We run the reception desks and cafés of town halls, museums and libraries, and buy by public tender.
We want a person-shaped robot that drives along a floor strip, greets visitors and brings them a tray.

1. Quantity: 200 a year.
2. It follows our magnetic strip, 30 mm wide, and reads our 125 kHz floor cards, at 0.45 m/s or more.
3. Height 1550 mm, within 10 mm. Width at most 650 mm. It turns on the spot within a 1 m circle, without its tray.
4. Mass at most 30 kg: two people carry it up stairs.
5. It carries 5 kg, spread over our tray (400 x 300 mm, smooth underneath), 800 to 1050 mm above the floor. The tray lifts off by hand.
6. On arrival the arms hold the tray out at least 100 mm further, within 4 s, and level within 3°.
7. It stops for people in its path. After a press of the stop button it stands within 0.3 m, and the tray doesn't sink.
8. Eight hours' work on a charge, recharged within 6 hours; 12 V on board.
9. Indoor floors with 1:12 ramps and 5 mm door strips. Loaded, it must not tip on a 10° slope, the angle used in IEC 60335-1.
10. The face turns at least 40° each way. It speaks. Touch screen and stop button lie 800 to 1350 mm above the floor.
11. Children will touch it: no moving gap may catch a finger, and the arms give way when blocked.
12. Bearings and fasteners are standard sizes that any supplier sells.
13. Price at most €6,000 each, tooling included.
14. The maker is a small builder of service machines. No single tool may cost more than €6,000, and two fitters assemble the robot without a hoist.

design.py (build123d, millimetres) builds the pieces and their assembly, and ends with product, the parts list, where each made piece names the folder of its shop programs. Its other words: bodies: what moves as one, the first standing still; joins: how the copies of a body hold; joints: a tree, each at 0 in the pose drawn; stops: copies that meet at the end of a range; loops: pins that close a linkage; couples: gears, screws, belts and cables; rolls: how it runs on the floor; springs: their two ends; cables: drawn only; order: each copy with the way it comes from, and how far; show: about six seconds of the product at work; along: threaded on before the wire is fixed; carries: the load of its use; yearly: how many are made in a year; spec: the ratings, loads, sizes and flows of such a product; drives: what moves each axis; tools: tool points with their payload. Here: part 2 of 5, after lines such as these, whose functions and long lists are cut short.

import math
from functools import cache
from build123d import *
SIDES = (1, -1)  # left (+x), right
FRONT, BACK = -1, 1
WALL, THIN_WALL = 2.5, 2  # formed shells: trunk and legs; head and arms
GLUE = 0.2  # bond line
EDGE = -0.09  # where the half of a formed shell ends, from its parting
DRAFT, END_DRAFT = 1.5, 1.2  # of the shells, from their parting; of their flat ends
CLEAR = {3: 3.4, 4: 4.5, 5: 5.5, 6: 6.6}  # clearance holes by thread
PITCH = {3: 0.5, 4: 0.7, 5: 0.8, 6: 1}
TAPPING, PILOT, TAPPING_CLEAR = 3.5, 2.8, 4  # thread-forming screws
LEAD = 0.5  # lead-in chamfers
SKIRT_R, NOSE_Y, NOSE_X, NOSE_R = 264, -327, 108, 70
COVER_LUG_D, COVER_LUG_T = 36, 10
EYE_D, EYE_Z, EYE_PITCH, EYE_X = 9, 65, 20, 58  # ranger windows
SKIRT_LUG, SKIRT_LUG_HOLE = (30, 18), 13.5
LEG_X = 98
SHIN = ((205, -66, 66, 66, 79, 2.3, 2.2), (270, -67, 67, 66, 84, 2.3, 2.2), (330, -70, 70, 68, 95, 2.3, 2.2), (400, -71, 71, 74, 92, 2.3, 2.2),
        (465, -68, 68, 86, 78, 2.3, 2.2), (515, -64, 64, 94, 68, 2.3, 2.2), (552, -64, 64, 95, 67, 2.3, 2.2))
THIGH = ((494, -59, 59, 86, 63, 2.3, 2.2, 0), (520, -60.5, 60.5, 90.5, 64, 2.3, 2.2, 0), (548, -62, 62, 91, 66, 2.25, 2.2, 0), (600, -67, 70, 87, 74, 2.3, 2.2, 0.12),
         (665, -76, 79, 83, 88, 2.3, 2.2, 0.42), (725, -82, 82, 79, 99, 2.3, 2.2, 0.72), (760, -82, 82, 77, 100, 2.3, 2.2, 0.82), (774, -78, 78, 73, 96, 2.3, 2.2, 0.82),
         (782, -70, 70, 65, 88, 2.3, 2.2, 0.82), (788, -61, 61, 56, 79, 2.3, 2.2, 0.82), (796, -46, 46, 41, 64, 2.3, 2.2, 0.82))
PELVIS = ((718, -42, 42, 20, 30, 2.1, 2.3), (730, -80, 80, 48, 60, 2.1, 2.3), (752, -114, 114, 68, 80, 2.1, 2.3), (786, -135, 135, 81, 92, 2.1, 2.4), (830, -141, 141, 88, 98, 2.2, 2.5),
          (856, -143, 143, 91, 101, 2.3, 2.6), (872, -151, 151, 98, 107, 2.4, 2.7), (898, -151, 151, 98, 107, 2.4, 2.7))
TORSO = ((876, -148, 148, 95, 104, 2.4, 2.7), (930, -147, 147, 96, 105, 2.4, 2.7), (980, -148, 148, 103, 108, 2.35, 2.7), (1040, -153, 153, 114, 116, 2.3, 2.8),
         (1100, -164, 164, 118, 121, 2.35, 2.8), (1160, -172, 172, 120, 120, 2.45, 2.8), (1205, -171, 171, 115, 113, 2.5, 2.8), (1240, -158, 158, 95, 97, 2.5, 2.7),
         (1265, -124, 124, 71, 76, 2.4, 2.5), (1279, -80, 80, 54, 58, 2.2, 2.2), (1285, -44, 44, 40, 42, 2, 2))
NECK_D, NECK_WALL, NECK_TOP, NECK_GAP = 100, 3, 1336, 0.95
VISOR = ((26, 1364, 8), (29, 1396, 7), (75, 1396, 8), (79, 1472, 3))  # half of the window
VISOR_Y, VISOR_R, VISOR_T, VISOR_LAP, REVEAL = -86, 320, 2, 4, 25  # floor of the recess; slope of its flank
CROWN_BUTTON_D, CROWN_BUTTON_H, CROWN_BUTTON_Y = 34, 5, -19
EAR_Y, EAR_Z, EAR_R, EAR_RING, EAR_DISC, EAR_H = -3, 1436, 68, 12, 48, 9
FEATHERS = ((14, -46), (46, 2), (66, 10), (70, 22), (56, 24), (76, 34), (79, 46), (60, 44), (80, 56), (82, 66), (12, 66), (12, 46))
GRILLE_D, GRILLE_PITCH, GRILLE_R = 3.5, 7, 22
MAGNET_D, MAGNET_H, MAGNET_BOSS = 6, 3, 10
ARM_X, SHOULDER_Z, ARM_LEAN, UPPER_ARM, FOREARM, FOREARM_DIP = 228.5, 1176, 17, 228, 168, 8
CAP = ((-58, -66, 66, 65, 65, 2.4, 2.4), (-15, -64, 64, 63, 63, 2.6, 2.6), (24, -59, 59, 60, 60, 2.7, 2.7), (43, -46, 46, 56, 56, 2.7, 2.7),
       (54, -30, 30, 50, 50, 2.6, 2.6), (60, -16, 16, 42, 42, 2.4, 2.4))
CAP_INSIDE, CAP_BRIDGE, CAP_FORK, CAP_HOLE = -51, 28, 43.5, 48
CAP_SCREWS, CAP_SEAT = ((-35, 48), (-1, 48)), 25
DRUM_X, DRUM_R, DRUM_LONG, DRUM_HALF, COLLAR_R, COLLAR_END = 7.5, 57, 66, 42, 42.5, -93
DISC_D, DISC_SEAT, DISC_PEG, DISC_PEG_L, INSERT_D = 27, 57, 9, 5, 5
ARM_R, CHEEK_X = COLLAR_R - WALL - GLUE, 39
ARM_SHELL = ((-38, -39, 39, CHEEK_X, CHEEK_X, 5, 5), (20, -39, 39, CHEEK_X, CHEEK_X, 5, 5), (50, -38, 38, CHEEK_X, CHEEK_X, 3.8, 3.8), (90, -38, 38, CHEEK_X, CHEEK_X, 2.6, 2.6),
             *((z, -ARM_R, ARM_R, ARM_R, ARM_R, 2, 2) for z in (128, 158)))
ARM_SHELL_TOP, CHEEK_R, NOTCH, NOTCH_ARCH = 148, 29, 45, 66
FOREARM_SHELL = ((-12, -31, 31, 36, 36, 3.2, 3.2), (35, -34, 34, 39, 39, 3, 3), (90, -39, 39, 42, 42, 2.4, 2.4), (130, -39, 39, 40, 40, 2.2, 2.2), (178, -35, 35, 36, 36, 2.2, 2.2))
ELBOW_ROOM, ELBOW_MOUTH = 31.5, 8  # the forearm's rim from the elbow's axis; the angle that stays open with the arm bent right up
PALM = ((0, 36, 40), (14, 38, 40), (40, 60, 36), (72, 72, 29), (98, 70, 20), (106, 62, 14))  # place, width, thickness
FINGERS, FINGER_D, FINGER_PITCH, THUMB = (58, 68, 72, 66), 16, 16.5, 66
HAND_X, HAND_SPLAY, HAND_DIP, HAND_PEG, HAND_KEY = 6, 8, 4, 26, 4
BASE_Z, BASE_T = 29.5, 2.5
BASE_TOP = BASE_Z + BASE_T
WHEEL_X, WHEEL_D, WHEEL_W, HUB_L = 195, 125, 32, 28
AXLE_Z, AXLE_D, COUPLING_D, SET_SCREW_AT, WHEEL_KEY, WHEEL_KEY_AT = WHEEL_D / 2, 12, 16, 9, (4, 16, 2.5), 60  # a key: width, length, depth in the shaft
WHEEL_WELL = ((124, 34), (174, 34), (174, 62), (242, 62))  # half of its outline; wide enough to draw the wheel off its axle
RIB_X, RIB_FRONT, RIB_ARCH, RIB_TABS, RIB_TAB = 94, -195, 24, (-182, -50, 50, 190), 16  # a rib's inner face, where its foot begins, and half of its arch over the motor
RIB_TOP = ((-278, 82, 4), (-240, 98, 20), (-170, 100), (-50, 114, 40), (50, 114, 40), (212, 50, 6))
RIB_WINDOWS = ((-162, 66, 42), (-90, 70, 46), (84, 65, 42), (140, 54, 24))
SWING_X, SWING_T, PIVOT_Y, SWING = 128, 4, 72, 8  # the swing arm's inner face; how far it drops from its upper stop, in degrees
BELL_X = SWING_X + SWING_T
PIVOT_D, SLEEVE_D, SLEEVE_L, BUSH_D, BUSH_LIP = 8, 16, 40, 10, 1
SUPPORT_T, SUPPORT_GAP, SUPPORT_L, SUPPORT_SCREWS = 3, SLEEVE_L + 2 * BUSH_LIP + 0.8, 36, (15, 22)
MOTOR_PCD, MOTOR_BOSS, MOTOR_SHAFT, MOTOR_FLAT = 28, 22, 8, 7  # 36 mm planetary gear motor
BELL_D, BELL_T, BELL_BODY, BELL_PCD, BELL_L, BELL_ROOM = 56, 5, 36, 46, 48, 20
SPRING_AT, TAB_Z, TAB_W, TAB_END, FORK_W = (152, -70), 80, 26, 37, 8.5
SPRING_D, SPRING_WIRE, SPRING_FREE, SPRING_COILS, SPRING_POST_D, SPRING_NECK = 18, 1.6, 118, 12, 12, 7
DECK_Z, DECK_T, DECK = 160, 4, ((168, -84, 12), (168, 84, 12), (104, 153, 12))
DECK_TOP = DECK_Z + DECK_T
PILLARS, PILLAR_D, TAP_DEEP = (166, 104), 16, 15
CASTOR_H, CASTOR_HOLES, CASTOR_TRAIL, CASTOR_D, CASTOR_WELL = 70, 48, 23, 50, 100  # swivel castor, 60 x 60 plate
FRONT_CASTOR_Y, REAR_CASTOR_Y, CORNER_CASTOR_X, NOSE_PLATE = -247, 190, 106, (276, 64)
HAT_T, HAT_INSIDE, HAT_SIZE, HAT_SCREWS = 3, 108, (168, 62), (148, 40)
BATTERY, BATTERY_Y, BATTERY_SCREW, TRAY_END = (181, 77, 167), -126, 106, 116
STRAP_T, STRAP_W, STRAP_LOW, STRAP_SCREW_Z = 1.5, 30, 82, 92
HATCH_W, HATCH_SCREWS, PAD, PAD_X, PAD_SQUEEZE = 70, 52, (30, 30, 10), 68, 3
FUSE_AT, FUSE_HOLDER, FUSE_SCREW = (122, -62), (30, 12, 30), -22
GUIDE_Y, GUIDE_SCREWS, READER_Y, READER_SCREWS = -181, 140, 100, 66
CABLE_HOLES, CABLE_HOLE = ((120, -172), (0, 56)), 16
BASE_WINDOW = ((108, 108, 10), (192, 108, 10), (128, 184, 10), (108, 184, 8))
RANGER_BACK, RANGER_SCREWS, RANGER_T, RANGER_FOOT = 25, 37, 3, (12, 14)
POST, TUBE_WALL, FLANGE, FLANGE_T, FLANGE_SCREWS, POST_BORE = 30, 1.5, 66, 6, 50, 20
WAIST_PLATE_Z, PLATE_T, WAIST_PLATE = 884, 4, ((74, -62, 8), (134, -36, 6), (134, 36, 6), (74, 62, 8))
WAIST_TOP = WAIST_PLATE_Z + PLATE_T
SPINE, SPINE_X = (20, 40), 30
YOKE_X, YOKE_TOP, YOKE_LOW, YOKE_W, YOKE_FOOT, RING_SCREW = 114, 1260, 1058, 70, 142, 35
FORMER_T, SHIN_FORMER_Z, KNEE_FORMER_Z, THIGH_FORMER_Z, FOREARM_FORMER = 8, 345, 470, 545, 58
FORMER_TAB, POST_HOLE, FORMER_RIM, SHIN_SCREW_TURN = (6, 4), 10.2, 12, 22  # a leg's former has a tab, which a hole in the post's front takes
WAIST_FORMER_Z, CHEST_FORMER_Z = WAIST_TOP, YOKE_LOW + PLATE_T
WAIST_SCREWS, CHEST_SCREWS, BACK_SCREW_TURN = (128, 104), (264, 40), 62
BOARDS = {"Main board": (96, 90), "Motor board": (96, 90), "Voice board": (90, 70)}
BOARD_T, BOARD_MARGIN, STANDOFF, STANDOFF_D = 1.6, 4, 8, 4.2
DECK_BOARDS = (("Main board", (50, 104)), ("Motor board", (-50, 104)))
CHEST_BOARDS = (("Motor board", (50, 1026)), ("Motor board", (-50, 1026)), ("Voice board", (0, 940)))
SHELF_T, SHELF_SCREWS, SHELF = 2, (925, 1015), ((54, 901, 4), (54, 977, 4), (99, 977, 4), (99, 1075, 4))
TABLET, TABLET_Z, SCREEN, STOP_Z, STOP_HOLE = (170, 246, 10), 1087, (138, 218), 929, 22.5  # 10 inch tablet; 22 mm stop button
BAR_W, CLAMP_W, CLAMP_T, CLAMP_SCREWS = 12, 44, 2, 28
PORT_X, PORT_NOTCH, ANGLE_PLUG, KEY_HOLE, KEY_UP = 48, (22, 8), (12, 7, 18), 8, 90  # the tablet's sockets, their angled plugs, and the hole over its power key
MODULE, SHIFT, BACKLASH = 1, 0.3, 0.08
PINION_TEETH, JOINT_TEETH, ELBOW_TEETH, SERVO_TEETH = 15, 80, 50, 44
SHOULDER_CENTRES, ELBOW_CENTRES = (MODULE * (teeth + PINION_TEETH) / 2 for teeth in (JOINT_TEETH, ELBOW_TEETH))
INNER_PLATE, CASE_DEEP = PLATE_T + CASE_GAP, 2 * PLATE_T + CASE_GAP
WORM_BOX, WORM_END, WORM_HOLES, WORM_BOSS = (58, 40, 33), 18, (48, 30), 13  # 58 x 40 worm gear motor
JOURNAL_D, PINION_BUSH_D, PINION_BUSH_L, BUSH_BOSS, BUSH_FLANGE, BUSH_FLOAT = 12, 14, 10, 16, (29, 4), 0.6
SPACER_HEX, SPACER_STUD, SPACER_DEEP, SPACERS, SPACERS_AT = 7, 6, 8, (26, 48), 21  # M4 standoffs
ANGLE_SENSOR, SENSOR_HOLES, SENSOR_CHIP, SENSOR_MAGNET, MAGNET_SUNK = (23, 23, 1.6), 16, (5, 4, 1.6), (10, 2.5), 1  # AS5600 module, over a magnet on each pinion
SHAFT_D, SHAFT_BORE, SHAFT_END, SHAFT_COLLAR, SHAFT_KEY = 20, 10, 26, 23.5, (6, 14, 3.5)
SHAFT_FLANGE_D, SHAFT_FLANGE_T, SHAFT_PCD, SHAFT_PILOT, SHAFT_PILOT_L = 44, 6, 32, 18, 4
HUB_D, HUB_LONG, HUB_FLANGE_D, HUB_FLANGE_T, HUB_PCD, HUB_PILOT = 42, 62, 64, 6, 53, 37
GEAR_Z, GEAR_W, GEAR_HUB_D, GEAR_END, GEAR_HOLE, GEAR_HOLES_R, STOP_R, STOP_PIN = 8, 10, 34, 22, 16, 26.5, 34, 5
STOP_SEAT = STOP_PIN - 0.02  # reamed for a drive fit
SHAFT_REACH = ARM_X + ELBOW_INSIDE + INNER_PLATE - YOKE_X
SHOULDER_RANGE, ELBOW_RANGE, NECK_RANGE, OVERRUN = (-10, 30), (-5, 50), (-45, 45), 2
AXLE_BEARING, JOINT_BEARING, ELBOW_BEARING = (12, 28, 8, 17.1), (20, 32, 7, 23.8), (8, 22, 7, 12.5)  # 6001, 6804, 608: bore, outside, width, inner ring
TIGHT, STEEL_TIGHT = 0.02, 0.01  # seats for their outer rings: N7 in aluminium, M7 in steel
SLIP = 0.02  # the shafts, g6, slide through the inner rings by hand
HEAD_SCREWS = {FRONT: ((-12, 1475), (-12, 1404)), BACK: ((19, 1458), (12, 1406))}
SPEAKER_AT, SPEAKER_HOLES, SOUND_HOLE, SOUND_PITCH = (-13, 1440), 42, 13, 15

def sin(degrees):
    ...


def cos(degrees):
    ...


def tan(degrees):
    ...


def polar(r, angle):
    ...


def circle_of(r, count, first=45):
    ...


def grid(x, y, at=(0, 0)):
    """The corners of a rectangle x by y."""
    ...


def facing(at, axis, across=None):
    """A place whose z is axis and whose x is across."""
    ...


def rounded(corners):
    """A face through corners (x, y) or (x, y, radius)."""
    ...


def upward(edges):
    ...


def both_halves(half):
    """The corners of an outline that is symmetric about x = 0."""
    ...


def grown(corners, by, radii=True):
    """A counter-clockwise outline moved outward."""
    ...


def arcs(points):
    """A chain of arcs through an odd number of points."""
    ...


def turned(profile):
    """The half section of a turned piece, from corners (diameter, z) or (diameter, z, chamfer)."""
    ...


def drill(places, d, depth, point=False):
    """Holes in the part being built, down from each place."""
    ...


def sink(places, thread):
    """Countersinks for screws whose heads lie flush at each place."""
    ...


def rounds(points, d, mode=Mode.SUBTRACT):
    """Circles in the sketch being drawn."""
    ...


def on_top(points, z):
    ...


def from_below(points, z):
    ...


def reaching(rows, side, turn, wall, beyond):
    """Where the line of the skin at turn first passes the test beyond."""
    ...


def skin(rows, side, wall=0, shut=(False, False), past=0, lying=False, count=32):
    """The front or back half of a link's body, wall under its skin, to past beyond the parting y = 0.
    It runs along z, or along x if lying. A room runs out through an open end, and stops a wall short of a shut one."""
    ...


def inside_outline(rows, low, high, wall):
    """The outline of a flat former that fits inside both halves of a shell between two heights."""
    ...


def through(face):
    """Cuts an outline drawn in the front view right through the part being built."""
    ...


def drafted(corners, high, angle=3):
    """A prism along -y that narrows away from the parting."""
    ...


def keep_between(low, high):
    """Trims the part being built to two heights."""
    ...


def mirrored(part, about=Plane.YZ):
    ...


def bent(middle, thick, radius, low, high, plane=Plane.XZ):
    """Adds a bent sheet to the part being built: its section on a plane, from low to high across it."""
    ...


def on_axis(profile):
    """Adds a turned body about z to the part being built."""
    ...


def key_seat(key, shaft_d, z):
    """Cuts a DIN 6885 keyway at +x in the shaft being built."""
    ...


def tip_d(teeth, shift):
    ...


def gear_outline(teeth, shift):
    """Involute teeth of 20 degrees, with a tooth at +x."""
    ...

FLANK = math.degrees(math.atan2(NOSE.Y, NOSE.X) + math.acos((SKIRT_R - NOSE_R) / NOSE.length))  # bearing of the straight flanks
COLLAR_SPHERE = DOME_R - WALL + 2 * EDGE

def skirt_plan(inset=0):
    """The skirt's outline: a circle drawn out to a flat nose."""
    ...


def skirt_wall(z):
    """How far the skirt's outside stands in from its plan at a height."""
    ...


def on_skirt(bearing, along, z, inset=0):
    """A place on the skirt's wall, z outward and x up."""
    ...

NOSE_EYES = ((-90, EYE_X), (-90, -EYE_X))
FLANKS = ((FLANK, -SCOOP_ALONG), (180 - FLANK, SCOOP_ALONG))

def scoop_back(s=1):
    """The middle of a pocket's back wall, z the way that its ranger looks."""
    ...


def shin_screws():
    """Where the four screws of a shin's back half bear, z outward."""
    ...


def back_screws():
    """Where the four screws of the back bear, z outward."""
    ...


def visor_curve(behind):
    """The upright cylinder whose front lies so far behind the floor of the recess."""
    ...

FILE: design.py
def make_crown_button():
    with BuildPart() as button:
        with BuildSketch(Plane.XZ):
            with BuildLine():
                Polyline((0, CROWN_BUTTON_H), (0, 0), (CROWN_BUTTON_D / 2, 0), (CROWN_BUTTON_D / 2, 1.5))
                TangentArc((0, CROWN_BUTTON_H), (CROWN_BUTTON_D / 2, 1.5), tangent=(1, 0))
            make_face()
        revolve(axis=Axis.Z)
    return button.part


def visor_outline():
    return rounded(grown(both_halves(VISOR), VISOR_LAP))


def make_visor():
    with BuildPart() as visor:
        extrude(Plane.XZ * visor_outline(), amount=100, dir=(0, -1, 0))
        add(visor_curve(THIN_WALL + GLUE), mode=Mode.INTERSECT)
        add(visor_curve(THIN_WALL + GLUE + VISOR_T), mode=Mode.SUBTRACT)
    return visor.part


EAR_MAGNETS = [(y - EAR_Y, z - EAR_Z, 1.6 - abs(y) * tan(END_DRAFT)) for y, z in HEAD_SCREWS[FRONT] + HEAD_SCREWS[BACK]]  # on the heads of the head's screws


@cache
def make_left_ear():
    """A half ring and a winged disc with the speaker's grille; x to the rear, y up, z outward."""
    inner, steps = EAR_R - EAR_RING, range(-3, 4)
    with BuildPart() as ear:
        with BuildSketch(Plane.XY.offset(-2)):
            Circle(EAR_DISC)
            add(rounded([(FEATHERS[0][0], -EAR_R), (EAR_R, -EAR_R), (EAR_R, FEATHERS[1][1]), FEATHERS[1], FEATHERS[0]]), mode=Mode.SUBTRACT)
            add(rounded([(x, y, 2.5 * (1 < k < len(FEATHERS) - 2)) for k, (x, y) in enumerate(FEATHERS)]))
        extrude(amount=EAR_H + 2)
        revolve(turned([(2 * inner, -2), (2 * EAR_R, -2), (2 * EAR_R, EAR_H - 2, 4), (2 * inner, EAR_H - 2, 1)]).rotate(Axis.Z, 74), Axis.Z, 206)
        with BuildSketch(Plane.XY.offset(-2)):
            Circle(EAR_DISC - WALL)
            add(rounded([(10, -50), (10, -46), (43, 4), (43, 60), (-EAR_R, 60), (-EAR_R, -50)]), mode=Mode.INTERSECT)
            add(rounded([(15, 30), (43, 5), (52, 12), (52, 47), (68, 56), (72, 63), (15, 63)]))
        extrude(amount=EAR_H + 2 - WALL, mode=Mode.SUBTRACT)  # hollow behind
        with BuildSketch(Plane.XY.offset(0.3)):
            rounds([at[:2] for at in EAR_MAGNETS], MAGNET_BOSS, Mode.ADD)
        extrude(amount=EAR_H - 1.3)
        drill([Pos(x, y, z + MAGNET_H + 0.1) for x, y, z in EAR_MAGNETS], MAGNET_D + 0.3, EAR_H)
        through(rounded([(-EAR_Y, 0), *((s * 130 - EAR_Y, -130 * tan(END_DRAFT)) for s in SIDES)]))  # the head's drafted side
        drill(on_top([(SPEAKER_AT[0] - EAR_Y + i * GRILLE_PITCH, SPEAKER_AT[1] - EAR_Z + j * GRILLE_PITCH) for i in steps for j in steps if math.hypot(i, j) * GRILLE_PITCH <= GRILLE_R + 1], EAR_H), GRILLE_D, 6)
    return ear.part


def make_right_ear():
    return mirrored(make_left_ear())


# ---------------------------------------------------------------- arm shells

def cap_side(inset):
    """The cap's flat side toward the chest, with its draft."""
    return Plane((CAP_INSIDE + inset, 0, 0), z_dir=(1, tan(DRAFT), 0))


def peg(at, d, low, high, wider=0):
    """A drafted round along -y, d across at low; wider is 1 if it widens toward high, -1 if it narrows."""
    return Solid.make_cone(d / 2, d / 2 + wider * (high - low) * tan(1), high - low, Plane((at[0], -low, at[1]), z_dir=(0, -1, 0)))


@cache
def cap_outside():
    """The front half of the left shoulder cap, solid; x outward, z up the arm."""
    with BuildPart() as cap:
        add(skin(CAP, FRONT, 0, (False, True), 0, True, 24))
        split(bisect_by=cap_side(0))
        fillet(cap.faces().sort_by(Axis.X)[0].edges().filter_by(GeomType.BSPLINE), 3)
        add(Solid.make_cone(DISC_D / 2 + 0.5, DISC_D / 2 + 24, 8, Plane((DRUM_X, -DISC_SEAT, 0), z_dir=(0, -1, 0))), mode=Mode.SUBTRACT)
        add([peg((DRUM_X, 0), DISC_PEG, DRUM_HALF + WALL, 70, 1), peg((DRUM_X, 0), CLEAR[4], DRUM_HALF, DRUM_HALF + WALL + 1, 1)], mode=Mode.SUBTRACT)
        for at in CAP_SCREWS:
            add([peg(at, 6.2, CAP_SEAT + WALL, 70, 1), peg(at, CLEAR[3], CAP_SEAT, CAP_SEAT + WALL + 1, 1)], mode=Mode.SUBTRACT)
    return cap.part


@cache
def cap_room():
    with BuildPart() as room:
        add(skin(CAP, FRONT, WALL, (False, True), 1, True, 24))
        split(bisect_by=cap_side(WALL))
        add(Solid.make_cone(DISC_D / 2 + 1, DISC_D / 2 + 36, 12, Plane((DRUM_X, WALL - DISC_SEAT, 0), z_dir=(0, -1, 0))), mode=Mode.SUBTRACT)
        add(drafted([(CAP_INSIDE + 5, -80), (80, -80), (80, 80), (CAP_BRIDGE, 80), (CAP_BRIDGE, -20), (CAP_INSIDE + 5, -20)], CAP_FORK))  # the fork round the drum
        add(Solid.make_cylinder(CAP_HOLE / 2, 12, Plane((CAP_INSIDE - 4, 0, 0), z_dir=(1, 0, 0))))
        add([peg((DRUM_X, 0), DISC_PEG + 4.5, DRUM_HALF, 70, 1), *(peg(at, 10, CAP_SEAT, 70, 1) for at in CAP_SCREWS)], mode=Mode.SUBTRACT)
    return room.part


@cache
def make_shoulder_cap_a():
    with BuildPart() as cap:
        add(cap_outside())
        add(cap_room(), mode=Mode.SUBTRACT)
    return cap.part


def make_shoulder_cap_b():
    return mirrored(make_shoulder_cap_a(), Plane.XZ)


def drum_body(wall=0):
    """The front half of the drum and its collar."""
    r, half = DRUM_R - wall, DRUM_HALF - wall
    edge = (DRUM_R * math.sqrt(1 - (DRUM_HALF / DRUM_LONG) ** 2)) - wall * 0.55
    with BuildPart() as drum:
        with BuildSketch(Plane.XY):
            with BuildLine():
                Polyline((DRUM_X + edge, -half), (DRUM_X, -half), (DRUM_X, 0), (DRUM_X + r, 0))
                TangentArc((DRUM_X + r, 0), (DRUM_X + edge, -half), tangent=(-tan(DRAFT), -1))
            make_face()
        revolve(axis=Axis((DRUM_X, 0, 0), (0, 1, 0)))
        with BuildSketch(Plane.XY.offset(-20)):
            Circle(COLLAR_R - wall)
            split(bisect_by=Plane.XZ)
        extrude(amount=COLLAR_END + 20 - 4 - wall)
    return drum.part


@cache
def drum_outside():
    with BuildPart() as drum:
        add(drum_body())
        split(bisect_by=Plane((0, 0, COLLAR_END), z_dir=(0, tan(DRAFT), 1)))
        add(peg((DRUM_X, 0), CLEAR[4], DRUM_HALF - WALL, DRUM_HALF + 1, 1), mode=Mode.SUBTRACT)
    return drum.part


@cache
def drum_room():
    with BuildPart() as room:
        add(drum_body(WALL))
        add(drafted([(-70, -38), (-10, -38), (-10, 20), (CAP_BRIDGE - 8, 20), (CAP_BRIDGE - 8, 70), (-70, 70)], DRUM_HALF + 3))  # open where the cap hides it
    return room.part


@cache
def make_shoulder_drum_a():
    with BuildPart() as drum:
        add(drum_outside())
        add(drum_room(), mode=Mode.SUBTRACT)
    return drum.part


def make_shoulder_drum_b():
    return mirrored(make_shoulder_drum_a(), Plane.XZ)


def disc_outside():
    with BuildPart() as disc:
        with BuildSketch(Plane.XZ):
            with BuildLine():
                Polyline((0, 3), (0, 0), (DISC_D / 2, 0), (DISC_D / 2 - 0.1, 1.5))
                TangentArc((0, 3), (DISC_D / 2 - 0.1, 1.5), tangent=(1, 0))
            make_face()
        revolve(axis=Axis.Z)
    return disc.part


def make_joint_disc():
    with BuildPart() as disc:
        add(disc_outside())
        on_axis([(INSERT_D, 0), (DISC_PEG - 0.2, 0), (DISC_PEG - 0.4, -DISC_PEG_L, 0.4), (INSERT_D, -DISC_PEG_L)])  # hollow peg; at the elbow it takes an M4 insert
    return disc.part


def fork_cut():
    """What is trimmed from the upper arm's end, to leave a round cheek."""
    return rounded(both_halves([(CHEEK_R, -CHEEK_R, CHEEK_R), (CHEEK_R, NOTCH, 6), (CHEEK_X + 1, NOTCH_ARCH), (50, NOTCH_ARCH), (50, -50)]))


def make_upper_arm_shell():
    """Half of the upper arm, from the elbow's axis up."""
    with BuildPart() as shell:
        add(skin(ARM_SHELL, FRONT, past=EDGE, count=20))
        add(skin(ARM_SHELL, FRONT, THIN_WALL, past=1, count=20), mode=Mode.SUBTRACT)
        keep_between(None, ARM_SHELL_TOP)
        through(fork_cut())
        drill([facing((0, -45, 0), (0, -1, 0))], DISC_PEG, 12)
    return shell.part


def elbow_cut():
    """What is trimmed from the forearm's end, to clear the elbow; x up, y toward the wrist."""
    shut = ELBOW_BENT + ELBOW_RANGE[0] - ELBOW_MOUTH
    way, out = Vector(sin(shut), cos(shut)), Vector(-cos(shut), sin(shut))
    start, far = out * ELBOW_ROOM, out * ELBOW_ROOM + way * 62
    corners = [Vector(-ELBOW_ROOM * cos(20), ELBOW_ROOM * sin(20)), Vector(-50, ELBOW_ROOM * sin(20)), Vector(-50, -30), Vector(far.X, -30), far, start]
    return upward(arcs([start, Vector(polar(ELBOW_ROOM, 130)), corners[0]]) + [Edge.make_line(a, b) for a, b in zip(corners, corners[1:])])


@cache
def make_forearm_shell_a():
    """Half of the forearm, from the elbow's axis to the wrist."""
    with BuildPart() as shell:
        add(skin(FOREARM_SHELL, FRONT, past=EDGE, count=20))
        add(skin(FOREARM_SHELL, FRONT, THIN_WALL, past=1, count=20), mode=Mode.SUBTRACT)
        keep_between(None, FOREARM)
        through(elbow_cut())
    return shell.part


def make_forearm_shell_b():
    return mirrored(make_forearm_shell_a(), Plane.XZ)


def finger(length, d, wall=0):
    """A finger along z, with the creases of its joints."""
    r = d / 2 - wall
    creases = [(r * taper, length * share + step, 0) for share, fat in ((0.68, 0.9), (0.38, 0.97)) for step, taper in ((1.5, fat), (0, fat - 0.09), (-1.5, fat))] if not wall else []
    return Solid.revolve(Plane.XZ * rounded([(0, length - wall), (r * 0.86, length - wall, r * 0.8), *creases, (r, -10 - 2 * wall), (0, -10 - 2 * wall)]), 360, Axis.Z)


@cache
def make_left_hand():
    """Palm up, from the wrist along z; x outward, y up."""
    lie = Rot(HAND_DIP, HAND_SPLAY, 0)
    digits = [(lie * Pos((k - 1.5) * FINGER_PITCH, 0, PALM[-2][0] - 5) * Rot(-6, (k - 1.5) * 1.5, 0), long, FINGER_D) for k, long in enumerate(FINGERS)]
    digits.append((lie * Pos(15, 4, 46) * Rot(-14, 24, 0), THUMB, FINGER_D + 3))

    def palm(wall):
        rows = PALM[:-1] if wall else PALM
        return Solid.make_loft([(lie if z else Location()) * Pos(0, 0, z) * rounded([(x, y, min(w, t) * 0.46 - wall) for x, y in both_halves([(w / 2 - wall, wall - t / 2), (w / 2 - wall, t / 2 - wall)])]).outer_wire() for z, w, t in rows])

    with BuildPart() as hand:
        add(palm(0))
        add([at * finger(long, d) for at, long, d in digits])
        add(palm(THIN_WALL).split(Plane.XY.offset(THIN_WALL)), mode=Mode.SUBTRACT)
        add([at * finger(long, d, THIN_WALL + 0.5) for at, long, d in digits], mode=Mode.SUBTRACT)
        revolve(turned([(0, 0), (HAND_PEG, 0), (HAND_PEG, -10, LEAD), (0, -10)]), Axis.Z)
        with Locations((0, HAND_PEG / 2, 0)):
            Box(HAND_KEY, HAND_KEY, FORMER_T, align=(Align.CENTER, Align.CENTER, Align.MAX))  # keeps the palm up
        drill([Pos(0, 0, 4)], HAND_PEG - 4, 15)
    return hand.part


def make_right_hand():
    return mirrored(make_left_hand())


# ---------------------------------------------------------------- chassis

def both_drives(points):
    """The right drive is the left one, turned half round."""
    return [(s * x, s * y) for s in SIDES for x, y in points]


def both_sides(point):
    return [(s * point[0], point[1]) for s in SIDES]


def plan_of(places):
    return [(at.position.X, at.position.Y) for at in places]


SUPPORT_SPOTS = both_drives(grid(*SUPPORT_SCREWS, (BELL_X, PIVOT_Y)))
PILLAR_SPOTS = grid(*PILLARS) + both_drives([SPRING_AT])
CASTOR_SPOTS = [(0, FRONT_CASTOR_Y), *both_sides((CORNER_CASTOR_X, FRONT_CASTOR_Y)), (0, REAR_CASTOR_Y)]
HAT_SPOTS = grid(*HAT_SCREWS, CASTOR_SPOTS[-1])
HATCH_SPOTS = grid(2 * BATTERY_SCREW, HATCH_SCREWS, (0, BATTERY_Y))
SENSOR_SPOTS = [(s * span / 2, y) for span, y in ((GUIDE_SCREWS, GUIDE_Y), (READER_SCREWS, READER_Y)) for s in SIDES]
RANGER_AT = ([on_skirt(*eyes, EYE_Z, RANGER_BACK) for eyes in NOSE_EYES]
             + [on_skirt(*flank, EYE_Z, skirt_wall(EYE_Z)) * scoop_back(s) * Pos(0, 0, 8 - RANGER_BACK) for s, flank in zip(SIDES, FLANKS)])
RANGER_FEET = [(BASE_TOP + RANGER_T - EYE_Z, s * RANGER_FOOT[0] / 2, -RANGER_FOOT[1]) for s in SIDES]
RANGER_SPOTS = plan_of([at * Pos(foot) for at in RANGER_AT for foot in RANGER_FEET])
LUG_AT = [on_skirt(bearing, along, BASE_TOP, SKIRT_LUG_HOLE) * Rot(0, 90, 0) * Rot(0, 0, 180) for bearing, along in ((-90, 0), (FLANK, -60), (35, 0), (90, 0), (145, 0), (180 - FLANK, 60))]
FLANGE_SPOTS = [spot for s in SIDES for spot in grid(FLANGE_SCREWS, FLANGE_SCREWS, (s * LEG_X, 0))]
LEG_SPOTS = [(s * LEG_X, 0) for s in SIDES]
SPRING_OUT, TAB_UP = SPRING_AT[0] - SWING_X, TAB_Z - AXLE_Z


def rib_slots(places):
    """Cuts the slots for both ribs' tabs in the sketch being drawn."""
    with Locations(*(spot for y in places for spot in both_sides((RIB_X + BASE_T / 2, y)))):
        Rectangle(BASE_T + 0.3, RIB_TAB + 0.3, mode=Mode.SUBTRACT)


def make_base_plate():
    well = rounded([(x, y, 5) for x, y in (*((x, -y) for x, y in WHEEL_WELL), *WHEEL_WELL[::-1])])
    with BuildPart() as plate:
        with BuildSketch():
            add(skirt_plan(WALL + 1.5))
            add([well, well.rotate(Axis.Z, 180)], mode=Mode.SUBTRACT)
            rounds(CASTOR_SPOTS, CASTOR_WELL)
            rib_slots(RIB_TABS)
            RectangleRounded(140, 76, 12, mode=Mode.SUBTRACT)  # air for the motors
            add([rounded([(s * x, y, r) for x, y, r in BASE_WINDOW]) for s in SIDES], mode=Mode.SUBTRACT)
            with Locations((0, BATTERY_Y)):
                RectangleRounded(BATTERY[0] + 2, BATTERY[1] + 2 * STRAP_T + 3, 3, mode=Mode.SUBTRACT)  # the battery stands over it, on its tray
            rounds(CABLE_HOLES, CABLE_HOLE)
            rounds(PILLAR_SPOTS, CLEAR[6])
            rounds(HAT_SPOTS, CLEAR[5])
            rounds(plan_of(LUG_AT) + SUPPORT_SPOTS, CLEAR[4])
            rounds(HATCH_SPOTS + SENSOR_SPOTS + RANGER_SPOTS, 3)
        extrude(amount=BASE_T)
    return plate.part


def make_base_rib():
    """Welded upright on the base plate, from the nose plate to the rear castor; x to the rear, y up."""
    nose, arch = CASTOR_H + BASE_T, AXLE_Z + RIB_ARCH
    under = [(RIB_TOP[0][0], nose), (RIB_FRONT, nose, 12), (RIB_FRONT, BASE_TOP), (-RIB_ARCH, BASE_TOP), (-RIB_ARCH, arch, RIB_ARCH), (RIB_ARCH, arch, RIB_ARCH), (RIB_ARCH, BASE_TOP), (RIB_TOP[-1][0], BASE_TOP)]
    with BuildPart() as rib:
        with BuildSketch():
            add(rounded([*under, *RIB_TOP[::-1]]))
            with Locations((FRONT_CASTOR_Y, nose), *((y, BASE_TOP) for y in RIB_TABS)):
                Rectangle(RIB_TAB, 2 * (BASE_T - 0.3))
            for *at, d in RIB_WINDOWS:
                rounds([tuple(at)], d)
            rounds([(BATTERY_Y, STRAP_SCREW_Z)], 4)
        extrude(amount=BASE_T)
    return rib.part


def make_nose_plate():
    """Welded under the ribs' noses; it carries the three front castors."""
    with BuildPart() as plate:
        with BuildSketch():
            RectangleRounded(*NOSE_PLATE, 8)
            rounds([spot for x, _ in CASTOR_SPOTS[:-1] for spot in grid(CASTOR_HOLES, CASTOR_HOLES, (x, 0))], CLEAR[6])
            rib_slots([0])
        extrude(amount=BASE_T)
    return plate.part


def make_castor_bridge():
    side, top = (HAT_INSIDE + HAT_T) / 2, CASTOR_H - BASE_TOP + HAT_T / 2
    with BuildPart() as bridge:
        bent(both_halves([(HAT_SIZE[0] / 2, HAT_T / 2), (side, HAT_T / 2), (side, top)]), HAT_T, HAT_T, -HAT_SIZE[1] / 2, HAT_SIZE[1] / 2)
        drill(on_top(grid(CASTOR_HOLES, CASTOR_HOLES), top + HAT_T), CLEAR[6], 2 * HAT_T)
        drill(on_top(grid(*HAT_SCREWS), HAT_T), CLEAR[5], HAT_T)
    return bridge.part


def make_pivot_support():
    side, pin = (SUPPORT_GAP + SUPPORT_T) / 2, AXLE_Z - BASE_TOP
    with BuildPart() as support:
        bent(both_halves([(side, pin + 11), (side, SUPPORT_T / 2)]), SUPPORT_T, SUPPORT_T, -SUPPORT_L / 2, SUPPORT_L / 2)
        fillet(support.edges().filter_by(Axis.X).group_by(Axis.Z)[-1], 10)
        drill([facing((side + SUPPORT_T, 0, pin), (1, 0, 0))], PIVOT_D, 2 * (side + SUPPORT_T))
        drill(on_top(grid(*SUPPORT_SCREWS), SUPPORT_T), 4, SUPPORT_T)
    return support.part


def make_swing_arm():
    """About the axle: x up, y toward the spring, z outward."""
    r, near, far, root = BELL_D / 2, -SPRING_AT[1] - TAB_W / 2, -SPRING_AT[1] + TAB_W / 2, TAB_UP - 2 * SWING_T
    with BuildPart() as arm:
        with BuildSketch():
            Circle(r)
            add(rounded([(-20, 0), (-13, -PIVOT_Y - 13, 11), (13, -PIVOT_Y - 13, 11), (20, 0), (root - SWING_T, r + 14, 10), (root - SWING_T, near, 2), (root, near), (root, far), (-4, far, 6)]))
            rounds([(0, 0)], MOTOR_BOSS + 0.2)
            rounds([(0, -PIVOT_Y)], SLEEVE_D + 0.2)
            rounds(circle_of(MOTOR_PCD / 2, 4), CLEAR[3])
            rounds(circle_of(BELL_PCD / 2, 4), 4)
        extrude(amount=SWING_T)
        bent([(root - 1, SWING_T / 2), (TAB_UP - SWING_T / 2, SWING_T / 2), (TAB_UP - SWING_T / 2, TAB_END)], SWING_T, SWING_T, -far, -near)
        with BuildSketch(Plane.YZ.offset(TAB_UP)):
            with Locations((far, SPRING_OUT)):
                SlotOverall(TAB_W + FORK_W + 3, FORK_W)
        extrude(amount=-SWING_T, mode=Mode.SUBTRACT)
        sink(on_top(circle_of(MOTOR_PCD / 2, 4), SWING_T), 3)
    return arm.part


def make_pivot_sleeve():
    with BuildPart() as sleeve:
        on_axis([(BUSH_D, 0, 0.3), (SLEEVE_D, 0, 0.3), (SLEEVE_D, SLEEVE_L, 0.3), (BUSH_D, SLEEVE_L, 0.3)])
    return sleeve.part


PIVOT_GRIP = SUPPORT_GAP + 2 * SUPPORT_T + 0.5


def make_pivot_pin():
    d = PIVOT_D - 0.04
    with BuildPart() as pin:  # the groove takes a DIN 6799 6 clip
        on_axis([(0, -3), (12, -3, LEAD), (12, 0), (d, 0), (d, PIVOT_GRIP), (6, PIVOT_GRIP), (6, PIVOT_GRIP + 0.8), (d, PIVOT_GRIP + 0.8), (d, PIVOT_GRIP + 3.5, LEAD), (0, PIVOT_GRIP + 3.5)])
    return pin.part


def make_axle_bell():
    seat, wide = AXLE_BEARING[1] - TIGHT, AXLE_BEARING[2]
    with BuildPart() as bell:
        on_axis([(seat + 2, 0, LEAD), (BELL_D, 0, LEAD), (BELL_D, BELL_T, LEAD), (BELL_BODY, BELL_T), (BELL_BODY, BELL_L, LEAD), (seat, BELL_L, LEAD), (seat, BELL_L - wide), (seat - 4, BELL_L - wide),
                 (seat - 4, BELL_ROOM + wide), (seat, BELL_ROOM + wide), (seat, BELL_ROOM + 1), (seat + 2, BELL_ROOM - 1)])
        drill(on_top(circle_of(BELL_PCD / 2, 4), BELL_T), CLEAR[4], BELL_T)
        drill([facing((BELL_BODY / 2, 0, SET_SCREW_AT), (1, 0, 0))], 6, 8)  # for the set screw
    return bell.part


WHEEL_FACE = WHEEL_X + HUB_L / 2 - BELL_X
AXLE_END = WHEEL_FACE - 0.5  # the end screw clamps wheel, inner rings and spacer against the axle's shoulder


def inner_spacer(bore, land, collar, long):
    """Lies between the inner rings of two bearings; its collar keeps it near the housing's middle until the shaft is in."""
    with BuildPart() as spacer:
        on_axis([(bore, 0, LEAD), (land, 0), (land, long / 2 - 2), (collar, long / 2 - 2), (collar, long / 2 + 2), (land, long / 2 + 2), (land, long), (bore, long, LEAD)])
    return spacer.part


def make_axle_spacer():
    return inner_spacer(AXLE_D + 0.2, COUPLING_D, AXLE_BEARING[1] - 4.6, BELL_L - BELL_ROOM - 2 * AXLE_BEARING[2])


def make_axle():
    d = AXLE_D - SLIP
    with BuildPart() as axle:
        on_axis([(0, LEAD), (COUPLING_D, LEAD, LEAD), (COUPLING_D, BELL_ROOM, 0.3), (d, BELL_ROOM), (d, AXLE_END, LEAD), (0, AXLE_END)])
        drill(from_below([(0, 0)], LEAD), MOTOR_SHAFT, 17, True)
        drill([Pos(0, 0, AXLE_END)], 5, 11)
        drill([Pos(0, 0, AXLE_END)], 5 - PITCH[5], 14, True)
        drill([facing((COUPLING_D / 2, 0, SET_SCREW_AT), (1, 0, 0))], 4, COUPLING_D / 2)
        key_seat(WHEEL_KEY, AXLE_D, WHEEL_KEY_AT)
    return axle.part


def tap_ends(long):
    """M6 holes in both ends of the pillar being built."""
    ends = [Pos(0, 0, long), Rot(180, 0, 0)]
    drill(ends, 6, TAP_DEEP)
    drill(ends, 6 - PITCH[6], TAP_DEEP + 3, True)


def make_pillar():
    long = DECK_Z - BASE_TOP
    with BuildPart() as pillar:
        on_axis([(0, 0), (PILLAR_D, 0, LEAD), (PILLAR_D, long, LEAD), (0, long)])
        tap_ends(long)
    return pillar.part


def tab_stop(face, angle):
    """The height at which a face of the spring tab meets a shoulder of the post, with the arm swung up by angle."""
    return AXLE_Z - BASE_TOP + (face - AXLE_Z) / cos(angle) + (PIVOT_Y - SPRING_AT[1] + math.sqrt(SPRING_POST_D ** 2 - FORK_W ** 2) / 2) * tan(angle)


POST_NECK = (tab_stop(TAB_Z - SWING_T, -SWING), tab_stop(TAB_Z, 0))


def make_spring_post():
    """Guides the spring. The robot's weight holds the swing arm against the upper end of its neck, so that it doesn't sway; the lower end limits the drop into a hollow."""
    long, (low, high) = DECK_Z - BASE_TOP, POST_NECK
    with BuildPart() as post:
        on_axis([(0, 0), (SPRING_POST_D, 0, LEAD), (SPRING_POST_D, low), (SPRING_NECK, low), (SPRING_NECK, high), (SPRING_POST_D, high), (SPRING_POST_D, long, LEAD), (0, long)])
        tap_ends(long)
    return post.part


def make_wheel_spring():
    with BuildPart() as spring:
        with BuildSketch():
            Circle(SPRING_D / 2)
            Circle(SPRING_D / 2 - SPRING_WIRE, mode=Mode.SUBTRACT)
        extrude(amount=DECK_Z - TAB_Z)
    return spring.part


def board_holes(name, at=(0, 0)):
    return grid(*(size - 2 * BOARD_MARGIN for size in BOARDS[name]), at)


def board_spots(boards):
    return [spot for board in boards for spot in board_holes(*board)]


def make_deck():
    with BuildPart() as deck:
        with BuildSketch():
            add(rounded(both_halves(DECK)))
            add(rounded(both_halves([(50, -62, 12), (50, 50, 12)])), mode=Mode.SUBTRACT)  # for the cables
            rounds(LEG_SPOTS, POST_BORE)
            rounds(PILLAR_SPOTS + FLANGE_SPOTS, CLEAR[6])
            rounds(board_spots(DECK_BOARDS), STANDOFF_D)
            rounds([(FUSE_AT[0] + FUSE_SCREW, FUSE_AT[1])], 3)
        extrude(amount=DECK_T)
    return deck.part


def make_battery_tray():
    """Hangs under the base plate; the battery stands between its lips."""
    lip, end, inside = (BATTERY[1] + STRAP_T + 1) / 2, TRAY_END, BATTERY[0] / 2 - 10
    with BuildPart() as tray:
        bent(both_halves([(lip, 22), (lip, STRAP_T / 2)]), STRAP_T, STRAP_T, -inside, inside, Plane.YZ)
        with BuildSketch():
            RectangleRounded(2 * end, HATCH_W, 4)
            rounds(grid(2 * BATTERY_SCREW, HATCH_SCREWS), CLEAR[3])
        extrude(amount=STRAP_T)
    return tray.part


BATTERY_Z = BASE_Z + PAD[2] - PAD_SQUEEZE  # the strap draws it down on two foam pads
STRAP_H = BATTERY_Z + BATTERY[2] - STRAP_LOW  # inside
STRAP_X = RIB_X + BASE_T + 0.1

STRAP_SCREWS = [facing((s * (STRAP_X + STRAP_T), 0, STRAP_SCREW_Z - STRAP_LOW), (s, 0, 0)) for s in SIDES]


def make_battery_strap():
    """Goes over the battery, and is screwed to the ribs from both sides."""
    side = STRAP_X + STRAP_T / 2
    with BuildPart() as strap:
        bent(both_halves([(side, 0), (side, STRAP_H + STRAP_T / 2)]), STRAP_T, STRAP_T, -STRAP_W / 2, STRAP_W / 2)
        drill(STRAP_SCREWS, CLEAR[4], STRAP_T)
    return strap.part


def make_ranger_bracket():
    """Behind the ranger: x up, z outward."""
    foot = BASE_TOP + RANGER_T / 2 - EYE_Z
    with BuildPart() as bracket:
        bent([(RANGER_SCREWS / 2 + 6, -RANGER_T / 2), (foot, -RANGER_T / 2), (foot, -RANGER_FOOT[1] - 6)], RANGER_T, RANGER_T, -RANGER_FOOT[0], RANGER_FOOT[0])
        drill(on_top([(s * RANGER_SCREWS / 2, 0) for s in SIDES], 0), 3, RANGER_T)
        drill([facing(at, (1, 0, 0)) for at in RANGER_FEET], CLEAR[3], RANGER_T)
    return bracket.part


def make_skirt_lug():
    """Glued inside the skirt; x outward from its screw."""
    out, half = SKIRT_LUG_HOLE - skirt_wall(BASE_TOP + FORMER_T - 1) - WALL, SKIRT_LUG[0] / 2
    with BuildPart() as lug:
        with BuildSketch():
            with Locations((out - SKIRT_LUG[1] / 2 + 1, 0)):
                RectangleRounded(SKIRT_LUG[1] + 2, 2 * half, 1.5)
            with Locations((SKIRT_LUG_HOLE - SKIRT_R, 0)):
                Circle(SKIRT_R - SKIRT_LUG_HOLE + out, mode=Mode.INTERSECT)
            rounds([(0, 0)], PILOT)
        extrude(amount=FORMER_T)
    return lug.part


def make_cover_lug():
    """Glued inside the dome or the skirt's collar, while its screw holds it to the cover, so that the holes meet; its face has their curve."""
    r, curve = COVER_LUG_D / 2, COLLAR_SPHERE - WALL
    with BuildPart() as lug:
        with BuildSketch(Plane.XZ):
            with BuildLine():
                rim = (r, math.sqrt(curve ** 2 - r ** 2) - curve)
                Polyline((0, 0), (0, -COVER_LUG_T), (r, -COVER_LUG_T), rim)
                TangentArc((0, 0), rim, tangent=(1, 0))
            make_face()
        revolve(axis=Axis.Z)
        drill([Pos(0, 0, 1)], PILOT, COVER_LUG_T + 1)
    return lug.part


# ---------------------------------------------------------------- frame

POST_LONG = WAIST_PLATE_Z - DECK_TOP - 2 * FLANGE_T
SPINE_LONG = YOKE_TOP - PLATE_T - WAIST_TOP
SHELF_SPOTS = [(s * SPINE_X, z) for s in SIDES for z in SHELF_SCREWS]
SHOULDER_CASES = [facing((s * YOKE_X, 0, SHOULDER_Z), (-s, 0, 0), (0, 0, -1)) for s in SIDES]
HUB_SPOTS, SHAFT_SPOTS = circle_of(HUB_PCD / 2, 4), circle_of(SHAFT_PCD / 2, 4)


def box_tube(w, h, long):
    with BuildPart() as tube:
        with BuildSketch():
            RectangleRounded(w, h, 2 * TUBE_WALL)
            RectangleRounded(w - 2 * TUBE_WALL, h - 2 * TUBE_WALL, TUBE_WALL, mode=Mode.SUBTRACT)
        extrude(amount=long)
    return tube.part


POST_HOLES = [facing((0, -POST / 2, z + FORMER_T / 2 - DECK_TOP - FLANGE_T), (0, -1, 0)) for z in (SHIN_FORMER_Z, KNEE_FORMER_Z, THIGH_FORMER_Z)]


def make_post():
    with BuildPart() as post:
        add(box_tube(POST, POST, POST_LONG))
        drill(POST_HOLES, POST_HOLE, TUBE_WALL)
    return post.part


def make_post_flange():
    with BuildPart() as flange:
        with BuildSketch():
            RectangleRounded(FLANGE, FLANGE, 8)
            rounds([(0, 0)], POST_BORE + 4)
            rounds(grid(FLANGE_SCREWS, FLANGE_SCREWS), 6)
        extrude(amount=FLANGE_T)
    return flange.part


def make_waist_plate():
    with BuildPart() as plate:
        with BuildSketch():
            add(rounded(both_halves(WAIST_PLATE)))
            RectangleRounded(28, 90, 12, mode=Mode.SUBTRACT)
            rounds(LEG_SPOTS, POST_BORE)
            rounds(FLANGE_SPOTS, CLEAR[6])
            rounds(grid(*WAIST_SCREWS), CLEAR[4])
        extrude(amount=PLATE_T)
    return plate.part


def make_spine():
    with BuildPart() as spine:
        add(box_tube(*SPINE, SPINE_LONG))
        drill([facing((0, SPINE[1] / 2, z - WAIST_TOP), (0, 1, 0)) for z in SHELF_SCREWS], PILOT, TUBE_WALL)
    return spine.part


def spacer_spots(centres):
    return grid(*SPACERS, (centres + SPACERS_AT, 0))


def bush_spots(centres):
    return grid(SENSOR_HOLES, SENSOR_HOLES, (centres, 0))


def worm_spots(centres):
    return grid(*WORM_HOLES, (centres + WORM_BOX[0] / 2 - WORM_END, 0))


def hub_seat(travel, screw, middle=180):
    """What a plate that carries a joint hub is cut out for: pilot, screws and the stop pin's slot."""
    with BuildSketch() as holes:
        Circle(HUB_PILOT / 2 + 0.1)
        rounds(HUB_SPOTS, screw, Mode.ADD)
        SlotArc(Edge.make_three_point_arc(*(polar(STOP_R, middle + k * (travel / 2 + OVERRUN)) for k in (-1, 0, 1))), STOP_PIN + 1)
    return holes.sketch


def make_yoke():
    """Joins the spines and the shoulder plates, and carries the neck."""
    with BuildPart() as yoke:
        with BuildSketch():
            RectangleRounded(2 * YOKE_X - PLATE_T, YOKE_W, 1)
            rounds([(0, 0)], SHAFT_PILOT + 0.2)
            rounds(SHAFT_SPOTS, CLEAR[5])
            rounds(both_sides((RING_SCREW, 0)), 4)
        extrude(amount=PLATE_T)
    return yoke.part


@cache
def make_left_shoulder_plate():
    """The outer plate of a shoulder's gear case, with all its screws driven from outside; its foot carries the chest's former."""
    leg, foot, case = YOKE_X - PLATE_T / 2, YOKE_LOW + PLATE_T / 2, SHOULDER_CASES[0]
    with BuildPart() as plate:
        bent([(YOKE_FOOT, foot), (leg, foot), (leg, YOKE_TOP - PLATE_T)], PLATE_T, PLATE_T, -YOKE_W / 2, YOKE_W / 2)
        extrude(case * hub_seat(SHOULDER_RANGE[1] - SHOULDER_RANGE[0], 4, 180 - ARM_LEAN + sum(SHOULDER_RANGE) / 2), amount=PLATE_T, mode=Mode.SUBTRACT)
        drill([case * Pos(SHOULDER_CENTRES, 0, PLATE_T)], BUSH_BOSS, PLATE_T)
        drill([case * at for at in on_top(bush_spots(SHOULDER_CENTRES), PLATE_T)], 3, PLATE_T)
        drill([case * at for at in on_top(spacer_spots(SHOULDER_CENTRES), PLATE_T)], CLEAR[4], PLATE_T)
        drill(on_top(grid(*CHEST_SCREWS)[:2], CHEST_FORMER_Z), 4, PLATE_T)
    return plate.part


def make_right_shoulder_plate():
    return mirrored(make_left_shoulder_plate())


def make_board_shelf():
    with BuildPart() as shelf:
        with BuildSketch():
            add(rounded(both_halves(SHELF)))
            rounds(board_spots(CHEST_BOARDS), STANDOFF_D)
            rounds(SHELF_SPOTS, TAPPING_CLEAR)
        extrude(amount=SHELF_T)
    return shelf.part


def leg_former(rows, z, screws=()):
    """Fits inside a leg's shells, and slides on to the post from the front, until its tab enters the post's hole."""
    half = (POST + GLUE) / 2
    with BuildPart() as former:
        with BuildSketch():
            add(inside_outline(rows, z, z + FORMER_T, WALL))
            with Locations(*both_sides((36, 0))):
                SlotCenterToCenter(46, 26, 90, mode=Mode.SUBTRACT)
            rounds([(0, -42)], 32)
            with Locations((0, -half)):
                Rectangle(2 * half, 150, align=(Align.CENTER, Align.MIN), mode=Mode.SUBTRACT)
                Rectangle(*FORMER_TAB, align=(Align.CENTER, Align.MIN))
        extrude(amount=FORMER_T)
        if screws:
            drill([Pos(0, 0, -z) * at for at in screws], PILOT, 14, True)
    return former.part


def make_shin_former():
    return leg_former(SHIN, SHIN_FORMER_Z, shin_screws()[:2])


def make_knee_former():
    return leg_former(SHIN, KNEE_FORMER_Z, shin_screws()[2:])


def make_thigh_former():
    return leg_former(THIGH, THIGH_FORMER_Z)


def make_shin_rib():
    """Glued upright in a shin's back half, it bears on the post from behind; x to the rear, y up. With both shins off, skirt and dome lift clear of the drives."""
    low, high, near = SHIN_FORMER_Z, KNEE_FORMER_Z + FORMER_T, (POST + GLUE) / 2
    spots = [reaching(SHIN, BACK, math.pi / 2 + 0.05, WALL + GLUE, lambda p: p.Z > low + (high - low) * k / 6)[0] for k in range(7)]
    calf = [Vector(p.Y, p.Z) for p in spots]
    corners = [calf[-1], Vector(near, calf[-1].Y), Vector(near, calf[0].Y), calf[0]]
    with BuildPart() as rib:
        with BuildSketch():
            add(upward(arcs(calf) + [Edge.make_line(a, b) for a, b in zip(corners, corners[1:])]))
            with Locations((near + FORMER_RIM + 18, (low + high) / 2)):
                SlotOverall(high - low - 2 * FORMER_RIM, 36, 90, mode=Mode.SUBTRACT)
        extrude(amount=FORMER_T)
    return rib.part


def waist_window():
    """The room for the posts' flanges and screws."""
    x, y = LEG_X + FLANGE / 2 + 1, FLANGE / 2 + 1
    return rounded(both_halves([(50, -74, 12), (50, -y, 4), (x, -y, 8), (x, y, 8), (50, y, 4), (50, 80, 12)]))


def back_pilots(z):
    """Drills the former being built, which lies at z, for two screws of the back."""
    drill([Pos(0, 0, -z) * at for at in back_screws() if z < at.position.Z < z + FORMER_T], PILOT, 16, True)


def make_pelvis_former():
    with BuildPart() as former:
        with BuildSketch():
            add(inside_outline(PELVIS, WAIST_PLATE_Z - FORMER_T, WAIST_PLATE_Z, WALL))
            add(waist_window(), mode=Mode.SUBTRACT)
            rounds(grid(*WAIST_SCREWS), CLEAR[4])
        extrude(amount=FORMER_T)
    return former.part


def make_waist_former():
    with BuildPart() as former:
        with BuildSketch():
            add(inside_outline(TORSO, WAIST_FORMER_Z, WAIST_FORMER_Z + FORMER_T, WALL))
            add(waist_window(), mode=Mode.SUBTRACT)
            Rectangle(2 * SPINE_X + SPINE[0] + 8, 150, align=(Align.CENTER, Align.MIN), mode=Mode.SUBTRACT)
            rounds(grid(*WAIST_SCREWS), CLEAR[4])
        extrude(amount=FORMER_T)
        back_pilots(WAIST_FORMER_Z)
    return former.part


def make_chest_former():
    with BuildPart() as former:
        with BuildSketch():
            add(inside_outline(TORSO, CHEST_FORMER_Z, CHEST_FORMER_Z + FORMER_T, WALL))
            add(rounded(both_halves([(46, -90, 40), (YOKE_X + 5, -42, 10), (YOKE_X + 5, 150)])), mode=Mode.SUBTRACT)
            rounds(grid(*CHEST_SCREWS), CLEAR[4])
        extrude(amount=FORMER_T)
        back_pilots(CHEST_FORMER_Z)
    return former.part


def make_neck_ring():
    with BuildPart() as ring:
        with BuildSketch():
            Circle(NECK_D / 2 - NECK_WALL - GLUE)
            rounds([(0, 0)], SHAFT_FLANGE_D + 1)
            rounds([(s * RING_SCREW, 0) for s in SIDES], CLEAR[4])
        extrude(amount=FORMER_T)
    return ring.part


def make_tablet_bar():
    """Glued in the case; the tablet's end lies between its horns, at y = 0, and its angled plugs in the notches."""
    x = TABLET[0] / 2 + 0.4
    with BuildPart() as bar:
        with BuildSketch():
            add(rounded(both_halves([(x, 0), (x, -12), (x + 5, -12, 2), (x + 5, BAR_W, 6)])))
            rounds([(s * CLAMP_SCREWS / 2, BAR_W / 2) for s in SIDES], PILOT)
            with Locations(*both_sides((PORT_X, 0))):
                RectangleRounded(PORT_NOTCH[0], 2 * PORT_NOTCH[1], 2, mode=Mode.SUBTRACT)
        extrude(amount=TABLET[2])
    return bar.part


BAR_Y = TABLET[1] / 2 + 0.4
CLAMP_SPOTS = grid(CLAMP_SCREWS, 2 * BAR_Y + BAR_W)


def make_tablet_clamp():
    with BuildPart() as clamp:
        with BuildSketch():
            RectangleRounded(CLAMP_W, 2 * (BAR_Y + BAR_W), 4)
            rounds(CLAMP_SPOTS, TAPPING_CLEAR)
        extrude(amount=CLAMP_T)
    return clamp.part


def circuit_board(name):
    with BuildPart() as board:
        with BuildSketch():
            RectangleRounded(*BOARDS[name], 3)
            rounds(board_holes(name), 3.2)
        extrude(amount=BOARD_T)
    return board.part


def make_main_board():
    return circuit_board("Main board")


def make_motor_board():
    return circuit_board("Motor board")


def make_voice_board():
    return circuit_board("Voice board")


# ---------------------------------------------------------------- shoulders and neck

KEY_Z = (PLATE_T + GEAR_END) / 2


def make_joint_shaft():
    """Hollow, for the cables; from its flange's face. The groove takes a DIN 471 20 circlip."""
    start, clip, end = (SHAFT_REACH + z for z in (-HUB_LONG, GEAR_END + 0.2, SHAFT_END))
    slip = SHAFT_D - SLIP
    with BuildPart() as shaft:
        on_axis([(SHAFT_BORE, -SHAFT_PILOT_L, LEAD), (SHAFT_PILOT, -SHAFT_PILOT_L, LEAD), (SHAFT_PILOT, 0), (SHAFT_FLANGE_D, 0, LEAD), (SHAFT_FLANGE_D, SHAFT_FLANGE_T, LEAD), (SHAFT_COLLAR, SHAFT_FLANGE_T),
                 (SHAFT_COLLAR, start, 0.3), (slip, start), (slip, clip), (SHAFT_D - 1, clip), (SHAFT_D - 1, clip + 1.3), (slip, clip + 1.3), (slip, end, LEAD), (SHAFT_BORE, end, LEAD)])
        drill(on_top(SHAFT_SPOTS, SHAFT_FLANGE_T), 5, SHAFT_FLANGE_T)
        key_seat(SHAFT_KEY, SHAFT_D, SHAFT_REACH + KEY_Z)
    return shaft.part


HUB_THROUGH = circle_of(HUB_PCD / 2, 4, 0)


def make_joint_hub():
    """At the neck it is screwed on by its tapped holes, at a shoulder through its plain ones."""
    seat, wide = JOINT_BEARING[1] - TIGHT, JOINT_BEARING[2]
    with BuildPart() as hub:
        on_axis([(seat, -HUB_LONG, LEAD), (HUB_D, -HUB_LONG, LEAD), (HUB_D, -HUB_FLANGE_T), (HUB_FLANGE_D, -HUB_FLANGE_T, LEAD), (HUB_FLANGE_D, 0, LEAD), (HUB_PILOT, 0), (HUB_PILOT, PLATE_T, LEAD),
                 (seat, PLATE_T, LEAD), (seat, PLATE_T - wide), (seat - 3, PLATE_T - wide), (seat - 3, wide - HUB_LONG), (seat, wide - HUB_LONG)])
        drill(on_top(HUB_SPOTS, 0), 4, HUB_FLANGE_T)
        drill(on_top(HUB_THROUGH, 0), CLEAR[4], HUB_FLANGE_T)
    return hub.part


def make_joint_spacer():
    return inner_spacer(SHAFT_D + 0.2, SHAFT_COLLAR, JOINT_BEARING[1] - 3.6, HUB_LONG + PLATE_T - 2 * JOINT_BEARING[2])


KEYWAY_TO = SHAFT_D / 2 + 2.8  # DIN 6885, for a 6 x 6 key
GEAR_HOLES = circle_of(GEAR_HOLES_R, 6, 30)


def joint_gear_blank():
    top, tip = GEAR_Z + GEAR_W, tip_d(JOINT_TEETH, -SHIFT)
    return [(SHAFT_D, PLATE_T, 0.3), (SHAFT_COLLAR, PLATE_T), (SHAFT_COLLAR, PLATE_T + 1), (GEAR_HUB_D, PLATE_T + 1, LEAD), (GEAR_HUB_D, GEAR_Z), (tip, GEAR_Z), (tip, top), (GEAR_HUB_D, top),
            (GEAR_HUB_D, GEAR_END, LEAD), (SHAFT_D, GEAR_END, 0.3)]


def make_joint_gear():
    root = tip_d(JOINT_TEETH, -SHIFT) - 6 * MODULE
    with BuildPart() as gear:
        on_axis([(min(d, root), *rest) for d, *rest in joint_gear_blank()])
        with BuildSketch(Plane.XY.offset(GEAR_Z)):
            add(gear_outline(JOINT_TEETH, -SHIFT))
            rounds([(0, 0)], root - 2)
        extrude(amount=GEAR_W)
        with Locations((0, 0, KEY_Z)):
            Box(KEYWAY_TO, SHAFT_KEY[0], GEAR_END - PLATE_T, align=(Align.MIN, Align.CENTER, Align.CENTER), mode=Mode.SUBTRACT)
        drill(on_top(GEAR_HOLES, GEAR_Z + GEAR_W), GEAR_HOLE, GEAR_W)
        drill([Pos(STOP_R, 0, GEAR_Z + GEAR_W)], STOP_SEAT, GEAR_W)
    return gear.part


PINION_Z = (PINION_BUSH_L - BUSH_FLANGE[1] + 0.2, INNER_PLATE - 0.2)
PINION_JOURNAL, MAGNET_SEAT, PINION_MOUTH = JOURNAL_D - 0.05, SENSOR_MAGNET[0] + 0.1, MOTOR_SHAFT + 2 * LEAD


def motor_flat(play=0):
    """The section of a gear motor's shaft, with its flat at +x."""
    r, flat = MOTOR_SHAFT / 2 + play, MOTOR_FLAT - MOTOR_SHAFT / 2 + play
    ends = [(flat, s * math.sqrt(r ** 2 - flat ** 2)) for s in SIDES]
    return upward(arcs([ends[0], (-r, 0), ends[1]]) + [Edge.make_line(*ends)])


def make_pinion():
    """It turns less than once over its joint's range, so the magnet in its journal's end tells the joint's angle."""
    low, high = PINION_Z
    with BuildPart() as pinion:
        on_axis([(0, 0), (PINION_JOURNAL, 0, 0.3), (PINION_JOURNAL, low), (0, low)])
        extrude(Pos(0, 0, low) * gear_outline(PINION_TEETH, SHIFT), amount=high - low)
        revolve(turned([(0, high), (PINION_MOUTH, high), (0, high - PINION_MOUTH / 2)]), Axis.Z, mode=Mode.SUBTRACT)
        drill(from_below([(0, 0)], 0), MAGNET_SEAT, MAGNET_SUNK)
        extrude(motor_flat(0.02), amount=high, mode=Mode.SUBTRACT)
    return pinion.part


def make_bush_flange():
    """Holds a pinion's bought sleeve. Screwed on from outside, under the angle sensor. At a shoulder it is the motor's pilot; at an elbow it floats, and is tightened where the pinion has centred it."""
    (flange, thick), boss = BUSH_FLANGE, BUSH_BOSS - 0.03
    with BuildPart() as bush:
        on_axis([(PINION_BUSH_D, -thick, 0.3), (flange, -thick, 0.3), (flange, 0), (boss, 0), (boss, PLATE_T + BUSH_LIP, 0.3), (PINION_BUSH_D, PLATE_T + BUSH_LIP, 0.3)])
        drill(on_top(bush_spots(0), 0), 3 + BUSH_FLOAT, thick)
    return bush.part


def motor_seat(centres, spacer_hole):
    """Drills the inner plate being built for a worm gear motor and the case's standoffs."""
    drill([Pos(centres, 0, PLATE_T)], WORM_BOSS + 0.2, PLATE_T)
    drill(on_top(worm_spots(centres), PLATE_T), CLEAR[4], PLATE_T)
    drill(on_top(spacer_spots(centres), PLATE_T), spacer_hole, PLATE_T)
    sink(from_below(worm_spots(centres), 0), 4)
